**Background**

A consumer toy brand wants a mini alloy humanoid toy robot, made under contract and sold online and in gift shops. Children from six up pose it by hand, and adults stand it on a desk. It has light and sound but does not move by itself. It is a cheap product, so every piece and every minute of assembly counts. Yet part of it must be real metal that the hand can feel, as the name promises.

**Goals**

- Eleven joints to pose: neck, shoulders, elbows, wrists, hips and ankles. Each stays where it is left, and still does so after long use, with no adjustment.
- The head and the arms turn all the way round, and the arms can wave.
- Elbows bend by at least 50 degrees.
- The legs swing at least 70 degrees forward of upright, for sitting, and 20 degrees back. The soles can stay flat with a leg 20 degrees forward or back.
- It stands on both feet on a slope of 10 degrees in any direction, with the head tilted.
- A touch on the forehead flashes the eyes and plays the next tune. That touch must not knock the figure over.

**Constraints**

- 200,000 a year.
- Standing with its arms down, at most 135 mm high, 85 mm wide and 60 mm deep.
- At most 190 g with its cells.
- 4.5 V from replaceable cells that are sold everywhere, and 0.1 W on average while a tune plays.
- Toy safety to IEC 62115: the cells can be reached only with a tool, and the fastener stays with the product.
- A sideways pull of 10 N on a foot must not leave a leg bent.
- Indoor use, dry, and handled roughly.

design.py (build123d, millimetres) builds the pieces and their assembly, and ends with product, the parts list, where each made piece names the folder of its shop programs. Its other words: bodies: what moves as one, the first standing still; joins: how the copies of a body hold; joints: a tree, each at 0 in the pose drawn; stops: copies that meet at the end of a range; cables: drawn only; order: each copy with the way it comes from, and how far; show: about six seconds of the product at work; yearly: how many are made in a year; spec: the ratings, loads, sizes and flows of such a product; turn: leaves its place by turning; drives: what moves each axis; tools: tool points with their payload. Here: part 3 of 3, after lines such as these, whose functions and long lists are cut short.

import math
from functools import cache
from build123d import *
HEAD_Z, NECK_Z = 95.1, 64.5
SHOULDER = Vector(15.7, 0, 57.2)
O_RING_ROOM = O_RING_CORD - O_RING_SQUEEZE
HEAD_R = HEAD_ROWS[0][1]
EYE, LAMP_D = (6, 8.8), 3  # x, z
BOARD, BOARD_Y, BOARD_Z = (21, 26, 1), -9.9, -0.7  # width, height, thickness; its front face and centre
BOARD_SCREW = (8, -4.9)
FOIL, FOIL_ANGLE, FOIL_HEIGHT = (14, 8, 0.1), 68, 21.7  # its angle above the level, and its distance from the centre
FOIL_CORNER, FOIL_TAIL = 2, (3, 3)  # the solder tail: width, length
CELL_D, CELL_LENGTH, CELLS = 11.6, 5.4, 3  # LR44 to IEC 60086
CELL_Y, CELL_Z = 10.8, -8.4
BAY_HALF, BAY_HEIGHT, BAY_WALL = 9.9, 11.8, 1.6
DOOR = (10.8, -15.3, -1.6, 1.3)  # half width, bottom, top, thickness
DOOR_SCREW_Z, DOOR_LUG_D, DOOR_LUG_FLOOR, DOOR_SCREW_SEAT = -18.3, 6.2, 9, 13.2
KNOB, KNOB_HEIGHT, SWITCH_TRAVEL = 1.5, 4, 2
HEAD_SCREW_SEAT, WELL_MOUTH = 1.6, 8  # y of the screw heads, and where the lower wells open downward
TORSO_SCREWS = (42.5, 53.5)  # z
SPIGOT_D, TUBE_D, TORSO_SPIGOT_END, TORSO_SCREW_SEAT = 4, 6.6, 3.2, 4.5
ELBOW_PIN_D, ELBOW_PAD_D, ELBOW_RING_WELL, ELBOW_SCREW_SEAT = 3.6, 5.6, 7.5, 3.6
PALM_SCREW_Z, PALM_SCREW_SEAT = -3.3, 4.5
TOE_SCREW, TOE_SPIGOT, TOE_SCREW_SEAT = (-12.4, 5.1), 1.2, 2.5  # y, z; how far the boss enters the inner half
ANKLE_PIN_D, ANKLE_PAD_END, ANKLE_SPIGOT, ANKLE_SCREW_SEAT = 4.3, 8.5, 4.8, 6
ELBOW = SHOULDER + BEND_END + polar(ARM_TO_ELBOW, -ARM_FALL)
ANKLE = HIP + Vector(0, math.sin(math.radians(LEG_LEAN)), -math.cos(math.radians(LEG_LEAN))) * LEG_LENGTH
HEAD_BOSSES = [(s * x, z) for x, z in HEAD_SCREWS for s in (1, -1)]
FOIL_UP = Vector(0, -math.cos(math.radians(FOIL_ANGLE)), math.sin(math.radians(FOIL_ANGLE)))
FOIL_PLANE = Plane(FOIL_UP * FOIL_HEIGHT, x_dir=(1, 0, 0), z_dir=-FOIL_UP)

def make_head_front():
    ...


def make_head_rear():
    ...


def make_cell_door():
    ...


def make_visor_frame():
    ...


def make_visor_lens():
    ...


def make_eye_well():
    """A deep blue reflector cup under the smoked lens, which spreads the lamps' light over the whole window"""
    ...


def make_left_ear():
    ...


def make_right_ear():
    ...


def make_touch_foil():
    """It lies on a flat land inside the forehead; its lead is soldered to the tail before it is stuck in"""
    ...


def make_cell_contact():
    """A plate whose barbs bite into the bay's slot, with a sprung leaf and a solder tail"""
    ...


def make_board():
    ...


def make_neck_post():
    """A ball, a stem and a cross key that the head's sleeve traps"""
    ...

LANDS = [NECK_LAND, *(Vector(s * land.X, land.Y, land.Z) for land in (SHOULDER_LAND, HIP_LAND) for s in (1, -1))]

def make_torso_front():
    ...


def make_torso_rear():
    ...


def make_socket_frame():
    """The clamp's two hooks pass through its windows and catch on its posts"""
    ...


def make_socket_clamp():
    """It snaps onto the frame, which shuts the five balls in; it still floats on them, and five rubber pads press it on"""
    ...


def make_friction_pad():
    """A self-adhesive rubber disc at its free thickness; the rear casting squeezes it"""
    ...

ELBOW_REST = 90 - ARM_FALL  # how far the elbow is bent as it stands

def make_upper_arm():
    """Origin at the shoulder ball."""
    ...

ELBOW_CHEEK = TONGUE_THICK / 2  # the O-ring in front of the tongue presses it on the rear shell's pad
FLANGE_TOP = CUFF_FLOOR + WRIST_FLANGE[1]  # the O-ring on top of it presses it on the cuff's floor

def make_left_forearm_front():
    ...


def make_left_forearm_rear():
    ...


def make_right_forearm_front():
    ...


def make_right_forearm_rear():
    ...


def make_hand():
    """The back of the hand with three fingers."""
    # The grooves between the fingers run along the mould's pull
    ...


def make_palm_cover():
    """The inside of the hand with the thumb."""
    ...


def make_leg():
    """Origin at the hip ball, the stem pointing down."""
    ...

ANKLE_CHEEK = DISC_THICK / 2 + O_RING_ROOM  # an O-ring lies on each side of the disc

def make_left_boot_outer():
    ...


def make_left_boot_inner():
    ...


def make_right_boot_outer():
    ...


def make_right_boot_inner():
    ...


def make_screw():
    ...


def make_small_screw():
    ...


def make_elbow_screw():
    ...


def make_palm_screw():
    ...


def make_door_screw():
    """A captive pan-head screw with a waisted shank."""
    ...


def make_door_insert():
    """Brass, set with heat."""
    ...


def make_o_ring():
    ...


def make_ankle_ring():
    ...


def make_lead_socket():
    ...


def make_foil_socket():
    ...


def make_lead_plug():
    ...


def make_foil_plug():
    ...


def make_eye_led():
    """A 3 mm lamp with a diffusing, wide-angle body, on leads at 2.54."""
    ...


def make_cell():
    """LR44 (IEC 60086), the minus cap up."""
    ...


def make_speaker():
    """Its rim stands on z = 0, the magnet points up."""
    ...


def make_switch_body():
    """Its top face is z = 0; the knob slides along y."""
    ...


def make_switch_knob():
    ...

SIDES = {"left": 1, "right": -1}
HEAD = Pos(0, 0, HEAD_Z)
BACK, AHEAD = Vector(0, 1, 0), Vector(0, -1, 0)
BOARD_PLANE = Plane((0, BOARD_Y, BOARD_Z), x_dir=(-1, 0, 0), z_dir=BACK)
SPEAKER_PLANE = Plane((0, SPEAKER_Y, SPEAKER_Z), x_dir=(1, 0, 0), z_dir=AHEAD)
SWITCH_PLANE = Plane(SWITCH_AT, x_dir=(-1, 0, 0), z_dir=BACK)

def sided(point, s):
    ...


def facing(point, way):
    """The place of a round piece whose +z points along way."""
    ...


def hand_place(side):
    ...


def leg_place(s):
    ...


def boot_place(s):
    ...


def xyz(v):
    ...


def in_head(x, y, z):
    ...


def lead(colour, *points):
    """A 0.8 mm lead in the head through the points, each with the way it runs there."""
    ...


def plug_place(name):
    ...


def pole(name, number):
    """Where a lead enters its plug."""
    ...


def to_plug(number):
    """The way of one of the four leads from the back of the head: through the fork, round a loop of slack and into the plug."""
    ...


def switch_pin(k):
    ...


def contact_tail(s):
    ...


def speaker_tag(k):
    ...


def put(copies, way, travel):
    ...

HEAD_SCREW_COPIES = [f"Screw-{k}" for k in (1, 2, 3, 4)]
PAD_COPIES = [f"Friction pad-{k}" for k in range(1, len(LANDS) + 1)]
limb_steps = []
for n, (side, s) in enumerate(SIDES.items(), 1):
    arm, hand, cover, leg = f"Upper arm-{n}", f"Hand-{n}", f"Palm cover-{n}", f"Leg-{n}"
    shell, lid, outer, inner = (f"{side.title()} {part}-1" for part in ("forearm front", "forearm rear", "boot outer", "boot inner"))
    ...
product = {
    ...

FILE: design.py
    # Supply: one rail of 4.5 V from three LR44 in series, 22 mA on average while a tune plays: speaker 9 (28 mA and 80 mW at its peaks, which 220 uF smooth), lamps 2 x 6, chips 1.
    # With 15 ohms in the cells the rail then stands at 3.9 V, and at 3.4 V with 1.3 V a cell (lamps 2 x 3.5 mA). The touch chip has a 3.3 V regulator of its own.
    # There are no motors, brakes or encoders.
    # The cells' own resistance limits a short circuit; a diode on the board guards against cells put in backward.
    # Plus contact -> upper pin of the slide switch (the only stop control; up is on), its middle pin -> board J1.1, red leads.
    # Minus contact -> board J1.2, black lead. Speaker: straight across the voice chip's two PWM outputs, J1.3 and J1.4, yellow leads.
    # Touch foil: the touch chip's input, J2.1, blue lead. Eye lamps: soldered to the board, each on an output of the voice chip through 150 ohms.
    # The four leads between the shells share one keyed plug, and their loop lets the head stand open while it is put in or pulled.
    "cables": [
        lead("red", (contact_tail(1), (1, 0, 0)), ((14.4, 0.4, -4.4), (0.1, 0.2, 1)), ((14.2, 3.4, 4), (-0.1, 0.7, 1)), (switch_pin(1), BACK)),
        lead("red", (switch_pin(0), AHEAD), ((11, 2.8, 1.8), (-1, -0.5, -0.8)), ((3.5, 2.6, -2.8), (-1, 0, -0.1)), *to_plug(1)),
        lead("black", (contact_tail(-1), (1, -0.4, -0.5)), ((-3, -1.8, -10.4), (1, 0, 0)), ((1, 0.4, -7.4), (0, 0.6, 1)), *to_plug(2)),
        lead("yellow", (speaker_tag(0), AHEAD), ((1.4, 0.6, -1.1), (-0.5, -0.1, -1)), *to_plug(3)),
        lead("yellow", (speaker_tag(1), (0.8, -1, -0.7)), ((-1.6, 2.4, -1.1), (-0.5, -0.4, -1)), *to_plug(4)),
        lead("blue", (tuple(FOIL_PLANE.from_local_coords((0, (-FOIL[1] - FOIL_TAIL[1]) / 2, FOIL[2]))), -FOIL_UP), ((0.5, 1, 13), (0, -0.3, -1)), pole("foil", 1))],
    # The leads come crimped in their plugs. They are soldered to the foil, the switch and the speaker before these go in, and to the contacts' long tails after.
    # The wrist rings get a film of silicone grease; the other rings stay dry. The skeleton is laid up face down in a nest, and holds together once the clamp has snapped on.
    "order": [
        {"group": "board", "steps": [{"put": ["Board-1"]}, put(["Eye LED-1", "Eye LED-2"], AHEAD, 8), put(["Lead socket-1", "Foil socket-1"], BACK, 8)]},
        {"group": "back of head", "steps": [{"put": ["Head rear-1"]}, put("Door insert-1", BACK, 20), put(["Cell contact-1", "Cell contact-2"], BACK, 25), put(["Switch body-1", "Switch knob-1"], AHEAD, 25), put("Speaker-1", AHEAD, 15)]},
        {"group": "head", "steps": [
            {"put": ["Head front-1"]}, put("Eye well-1", AHEAD, 20), put("Visor lens-1", AHEAD, 15), put("Visor frame-1", AHEAD, 15),
            {"put": ["Touch foil-1"], "path": [xyz(FOIL_UP * -2), [0, 20, 0]]},
            put("@board", BACK, 20), put(["Small screw-1", "Small screw-2"], BACK, 20), put("Neck post-1", BACK, 10), put(["Left ear-1", "Right ear-1"], BACK, 25),
            put(["Lead plug-1", "Foil plug-1"], BACK, 15), put("@back of head", BACK, 25), put(HEAD_SCREW_COPIES, BACK, 30)]},
        *limb_steps,
        {"group": "skeleton", "steps": [
            {"put": ["Socket frame-1"]}, put("@head", BACK, 45), put("@left arm", BACK, 20), put("@right arm", BACK, 20), put("@left leg", BACK, 40), put("@right leg", BACK, 40),
            put("Socket clamp-1", BACK, 35), put(PAD_COPIES, BACK, 35)]},
        {"put": ["Torso front-1"]}, put("@skeleton", BACK, 45), put("Torso rear-1", BACK, 35), put(["Screw-5", "Screw-6"], BACK, 20),
        put("Cell-1", BACK, 20), put("Cell-2", BACK, 20), put("Cell-3", BACK, 20),
        {"put": ["Cell door-1"], "turn": {"at": in_head(0, HEAD_R - 0.1, DOOR[2]), "axis": [1, 0, 0], "angle": 30}, "from": [0, 0.8, -0.6], "travel": 20},
        put("Door screw-1", BACK, 20)],
    "show": [
        {"move": {"switch": SWITCH_TRAVEL}, "seconds": 0.3},
        {"light": True, "seconds": 0.5},
        {"move": {"neck.turn": 35, "right elbow": -35, "left elbow": -35}, "seconds": 0.7},
        {"move": {"right shoulder.turn": -170, "left shoulder.turn": -60, "right wrist": 100, "left wrist": -100}, "seconds": 1.2},
        {"move": {"right elbow": -10, "left shoulder.lean": 15, "neck.turn": -25}, "seconds": 0.6},
        {"move": {"right elbow": -ELBOW_REST, "right hip.lean": 45, "right ankle": 45}, "seconds": 0.9},
        {"move": {"right hip.lean": 0, "right ankle": 0, "right shoulder.turn": -60, "left shoulder.lean": 0, "neck.turn": 0}, "seconds": 0.8},
        {"move": {"left hip.lean": 55, "left ankle": 55, "neck.lean": -10}, "seconds": 0.8},
        {"move": {"left hip.lean": 0, "left ankle": 0, "neck.lean": 0}, "seconds": 0.6}],
    "spec": {"size": [76, 58, 120], "grams": 175, "volts": 4.5, "watts": 0.1},
}

if __name__ == "__main__":
    screw, small_screw, elbow_screw, palm_screw = make_screw(), make_small_screw(), make_elbow_screw(), make_palm_screw()
    led, cell, contact, friction_pad, o_ring = make_eye_led(), make_cell(), make_cell_contact(), make_friction_pad(), make_o_ring()
    ankle_ring = make_ankle_ring()
    upper_arm, hand_back, palm_cover, leg_link = make_upper_arm(), make_hand(), make_palm_cover(), make_leg()
    assembly = Compound(children=[
        Location() * make_torso_front(),  # Torso front-1
        Location() * make_torso_rear(),  # Torso rear-1
        Location() * make_socket_frame(),  # Socket frame-1
        Location() * make_socket_clamp(),  # Socket clamp-1
        *[facing(land, BACK) * friction_pad for land in LANDS],  # Friction pad
        HEAD * make_head_front(),  # Head front-1
        HEAD * make_head_rear(),  # Head rear-1
        HEAD * make_left_ear(),  # Left ear-1
        HEAD * make_right_ear(),  # Right ear-1
        HEAD * make_visor_frame(),  # Visor frame-1
        HEAD * make_visor_lens(),  # Visor lens-1
        HEAD * make_eye_well(),  # Eye well-1
        HEAD * make_cell_door(),  # Cell door-1
        HEAD * FOIL_PLANE.location * make_touch_foil(),  # Touch foil-1
        HEAD * BOARD_PLANE.location * make_board(),  # Board-1
        *[HEAD * Plane((s * EYE[0], BOARD_Y, EYE[1]), x_dir=(1, 0, 0), z_dir=AHEAD).location * led for s in (1, -1)],  # Eye LED
        HEAD * plug_place("lead") * make_lead_socket(),  # Lead socket-1
        HEAD * plug_place("foil") * make_foil_socket(),  # Foil socket-1
        HEAD * plug_place("lead") * make_lead_plug(),  # Lead plug-1
        HEAD * plug_place("foil") * make_foil_plug(),  # Foil plug-1
        HEAD * SPEAKER_PLANE.location * make_speaker(),  # Speaker-1
        HEAD * SWITCH_PLANE.location * make_switch_body(),  # Switch body-1
        HEAD * SWITCH_PLANE.location * Pos(0, -SWITCH_TRAVEL / 2, 0) * make_switch_knob(),  # Switch knob-1
        *[HEAD * Plane((s * BAY_HALF, 0, CELL_Z), x_dir=(0, 0, s), z_dir=(-s, 0, 0)).location * contact for s in (1, -1)],  # Cell contact
        *[HEAD * facing(((CELLS / 2 - k) * CELL_LENGTH, CELL_Y, CELL_Z), (-1, 0, 0)) * cell for k in range(CELLS)],  # Cell
        Pos(0, 0, NECK_Z) * make_neck_post(),  # Neck post-1
        *[HEAD * facing((x, HEAD_SCREW_SEAT, z), BACK) * screw for x, z in HEAD_BOSSES],  # Screw
        *[facing((0, TORSO_SCREW_SEAT, z), BACK) * screw for z in TORSO_SCREWS],  # Screw
        *[boot_place(s) * facing((-s * seat, y, z), (-s, 0, 0)) * screw for s in (1, -1) for seat, y, z in ((ANKLE_SCREW_SEAT, 0, ANKLE.Z), (TOE_SCREW_SEAT, *TOE_SCREW))],  # Screw
        *[HEAD * facing((s * BOARD_SCREW[0], BOARD_Y + BOARD[2], BOARD_SCREW[1]), BACK) * small_screw for s in (1, -1)],  # Small screw
        HEAD * facing((0, DOOR_SCREW_SEAT, DOOR_SCREW_Z), BACK) * make_door_screw(),  # Door screw-1
        HEAD * facing((0, DOOR_LUG_FLOOR, DOOR_SCREW_Z), BACK) * make_door_insert(),  # Door insert-1
        *[Rot(0, 0, turn) * Pos(SHOULDER) * upper_arm for turn in (0, 180)],  # Upper arm
        Pos(ELBOW) * make_left_forearm_front(),  # Left forearm front-1
        Pos(ELBOW) * make_left_forearm_rear(),  # Left forearm rear-1
        Pos(sided(ELBOW, -1)) * make_right_forearm_front(),  # Right forearm front-1

        Pos(sided(ELBOW, -1)) * make_right_forearm_rear(),  # Right forearm rear-1
        *[facing(sided(ELBOW, s) + BACK * ELBOW_SCREW_SEAT, BACK) * elbow_screw for s in (1, -1)],  # Elbow screw
        *[hand_place(side) * hand_back for side in SIDES],  # Hand
        *[hand_place(side) * palm_cover for side in SIDES],  # Palm cover
        *[hand_place(side) * facing((-PALM_SCREW_SEAT, 0, PALM_SCREW_Z), (-1, 0, 0)) * palm_screw for side in SIDES],  # Palm screw
        *[leg_place(s) * leg_link for s in (1, -1)],  # Leg
        *[facing(sided(ELBOW, s) + AHEAD * (ELBOW_CHEEK + O_RING_ROOM / 2), BACK) * o_ring for s in (1, -1)],  # O-ring
        *[hand_place(side) * Pos(0, 0, FLANGE_TOP + O_RING_ROOM / 2) * o_ring for side in SIDES],  # O-ring
        *[boot_place(s) * facing((k * s * (ANKLE_CHEEK - O_RING_ROOM / 2), 0, ANKLE.Z), (1, 0, 0)) * ankle_ring for s in (1, -1) for k in (1, -1)],  # Ankle ring
        boot_place(1) * make_left_boot_outer(),  # Left boot outer-1
        boot_place(1) * make_left_boot_inner(),  # Left boot inner-1
        boot_place(-1) * make_right_boot_outer(),  # Right boot outer-1
        boot_place(-1) * make_right_boot_inner(),  # Right boot inner-1
    ])
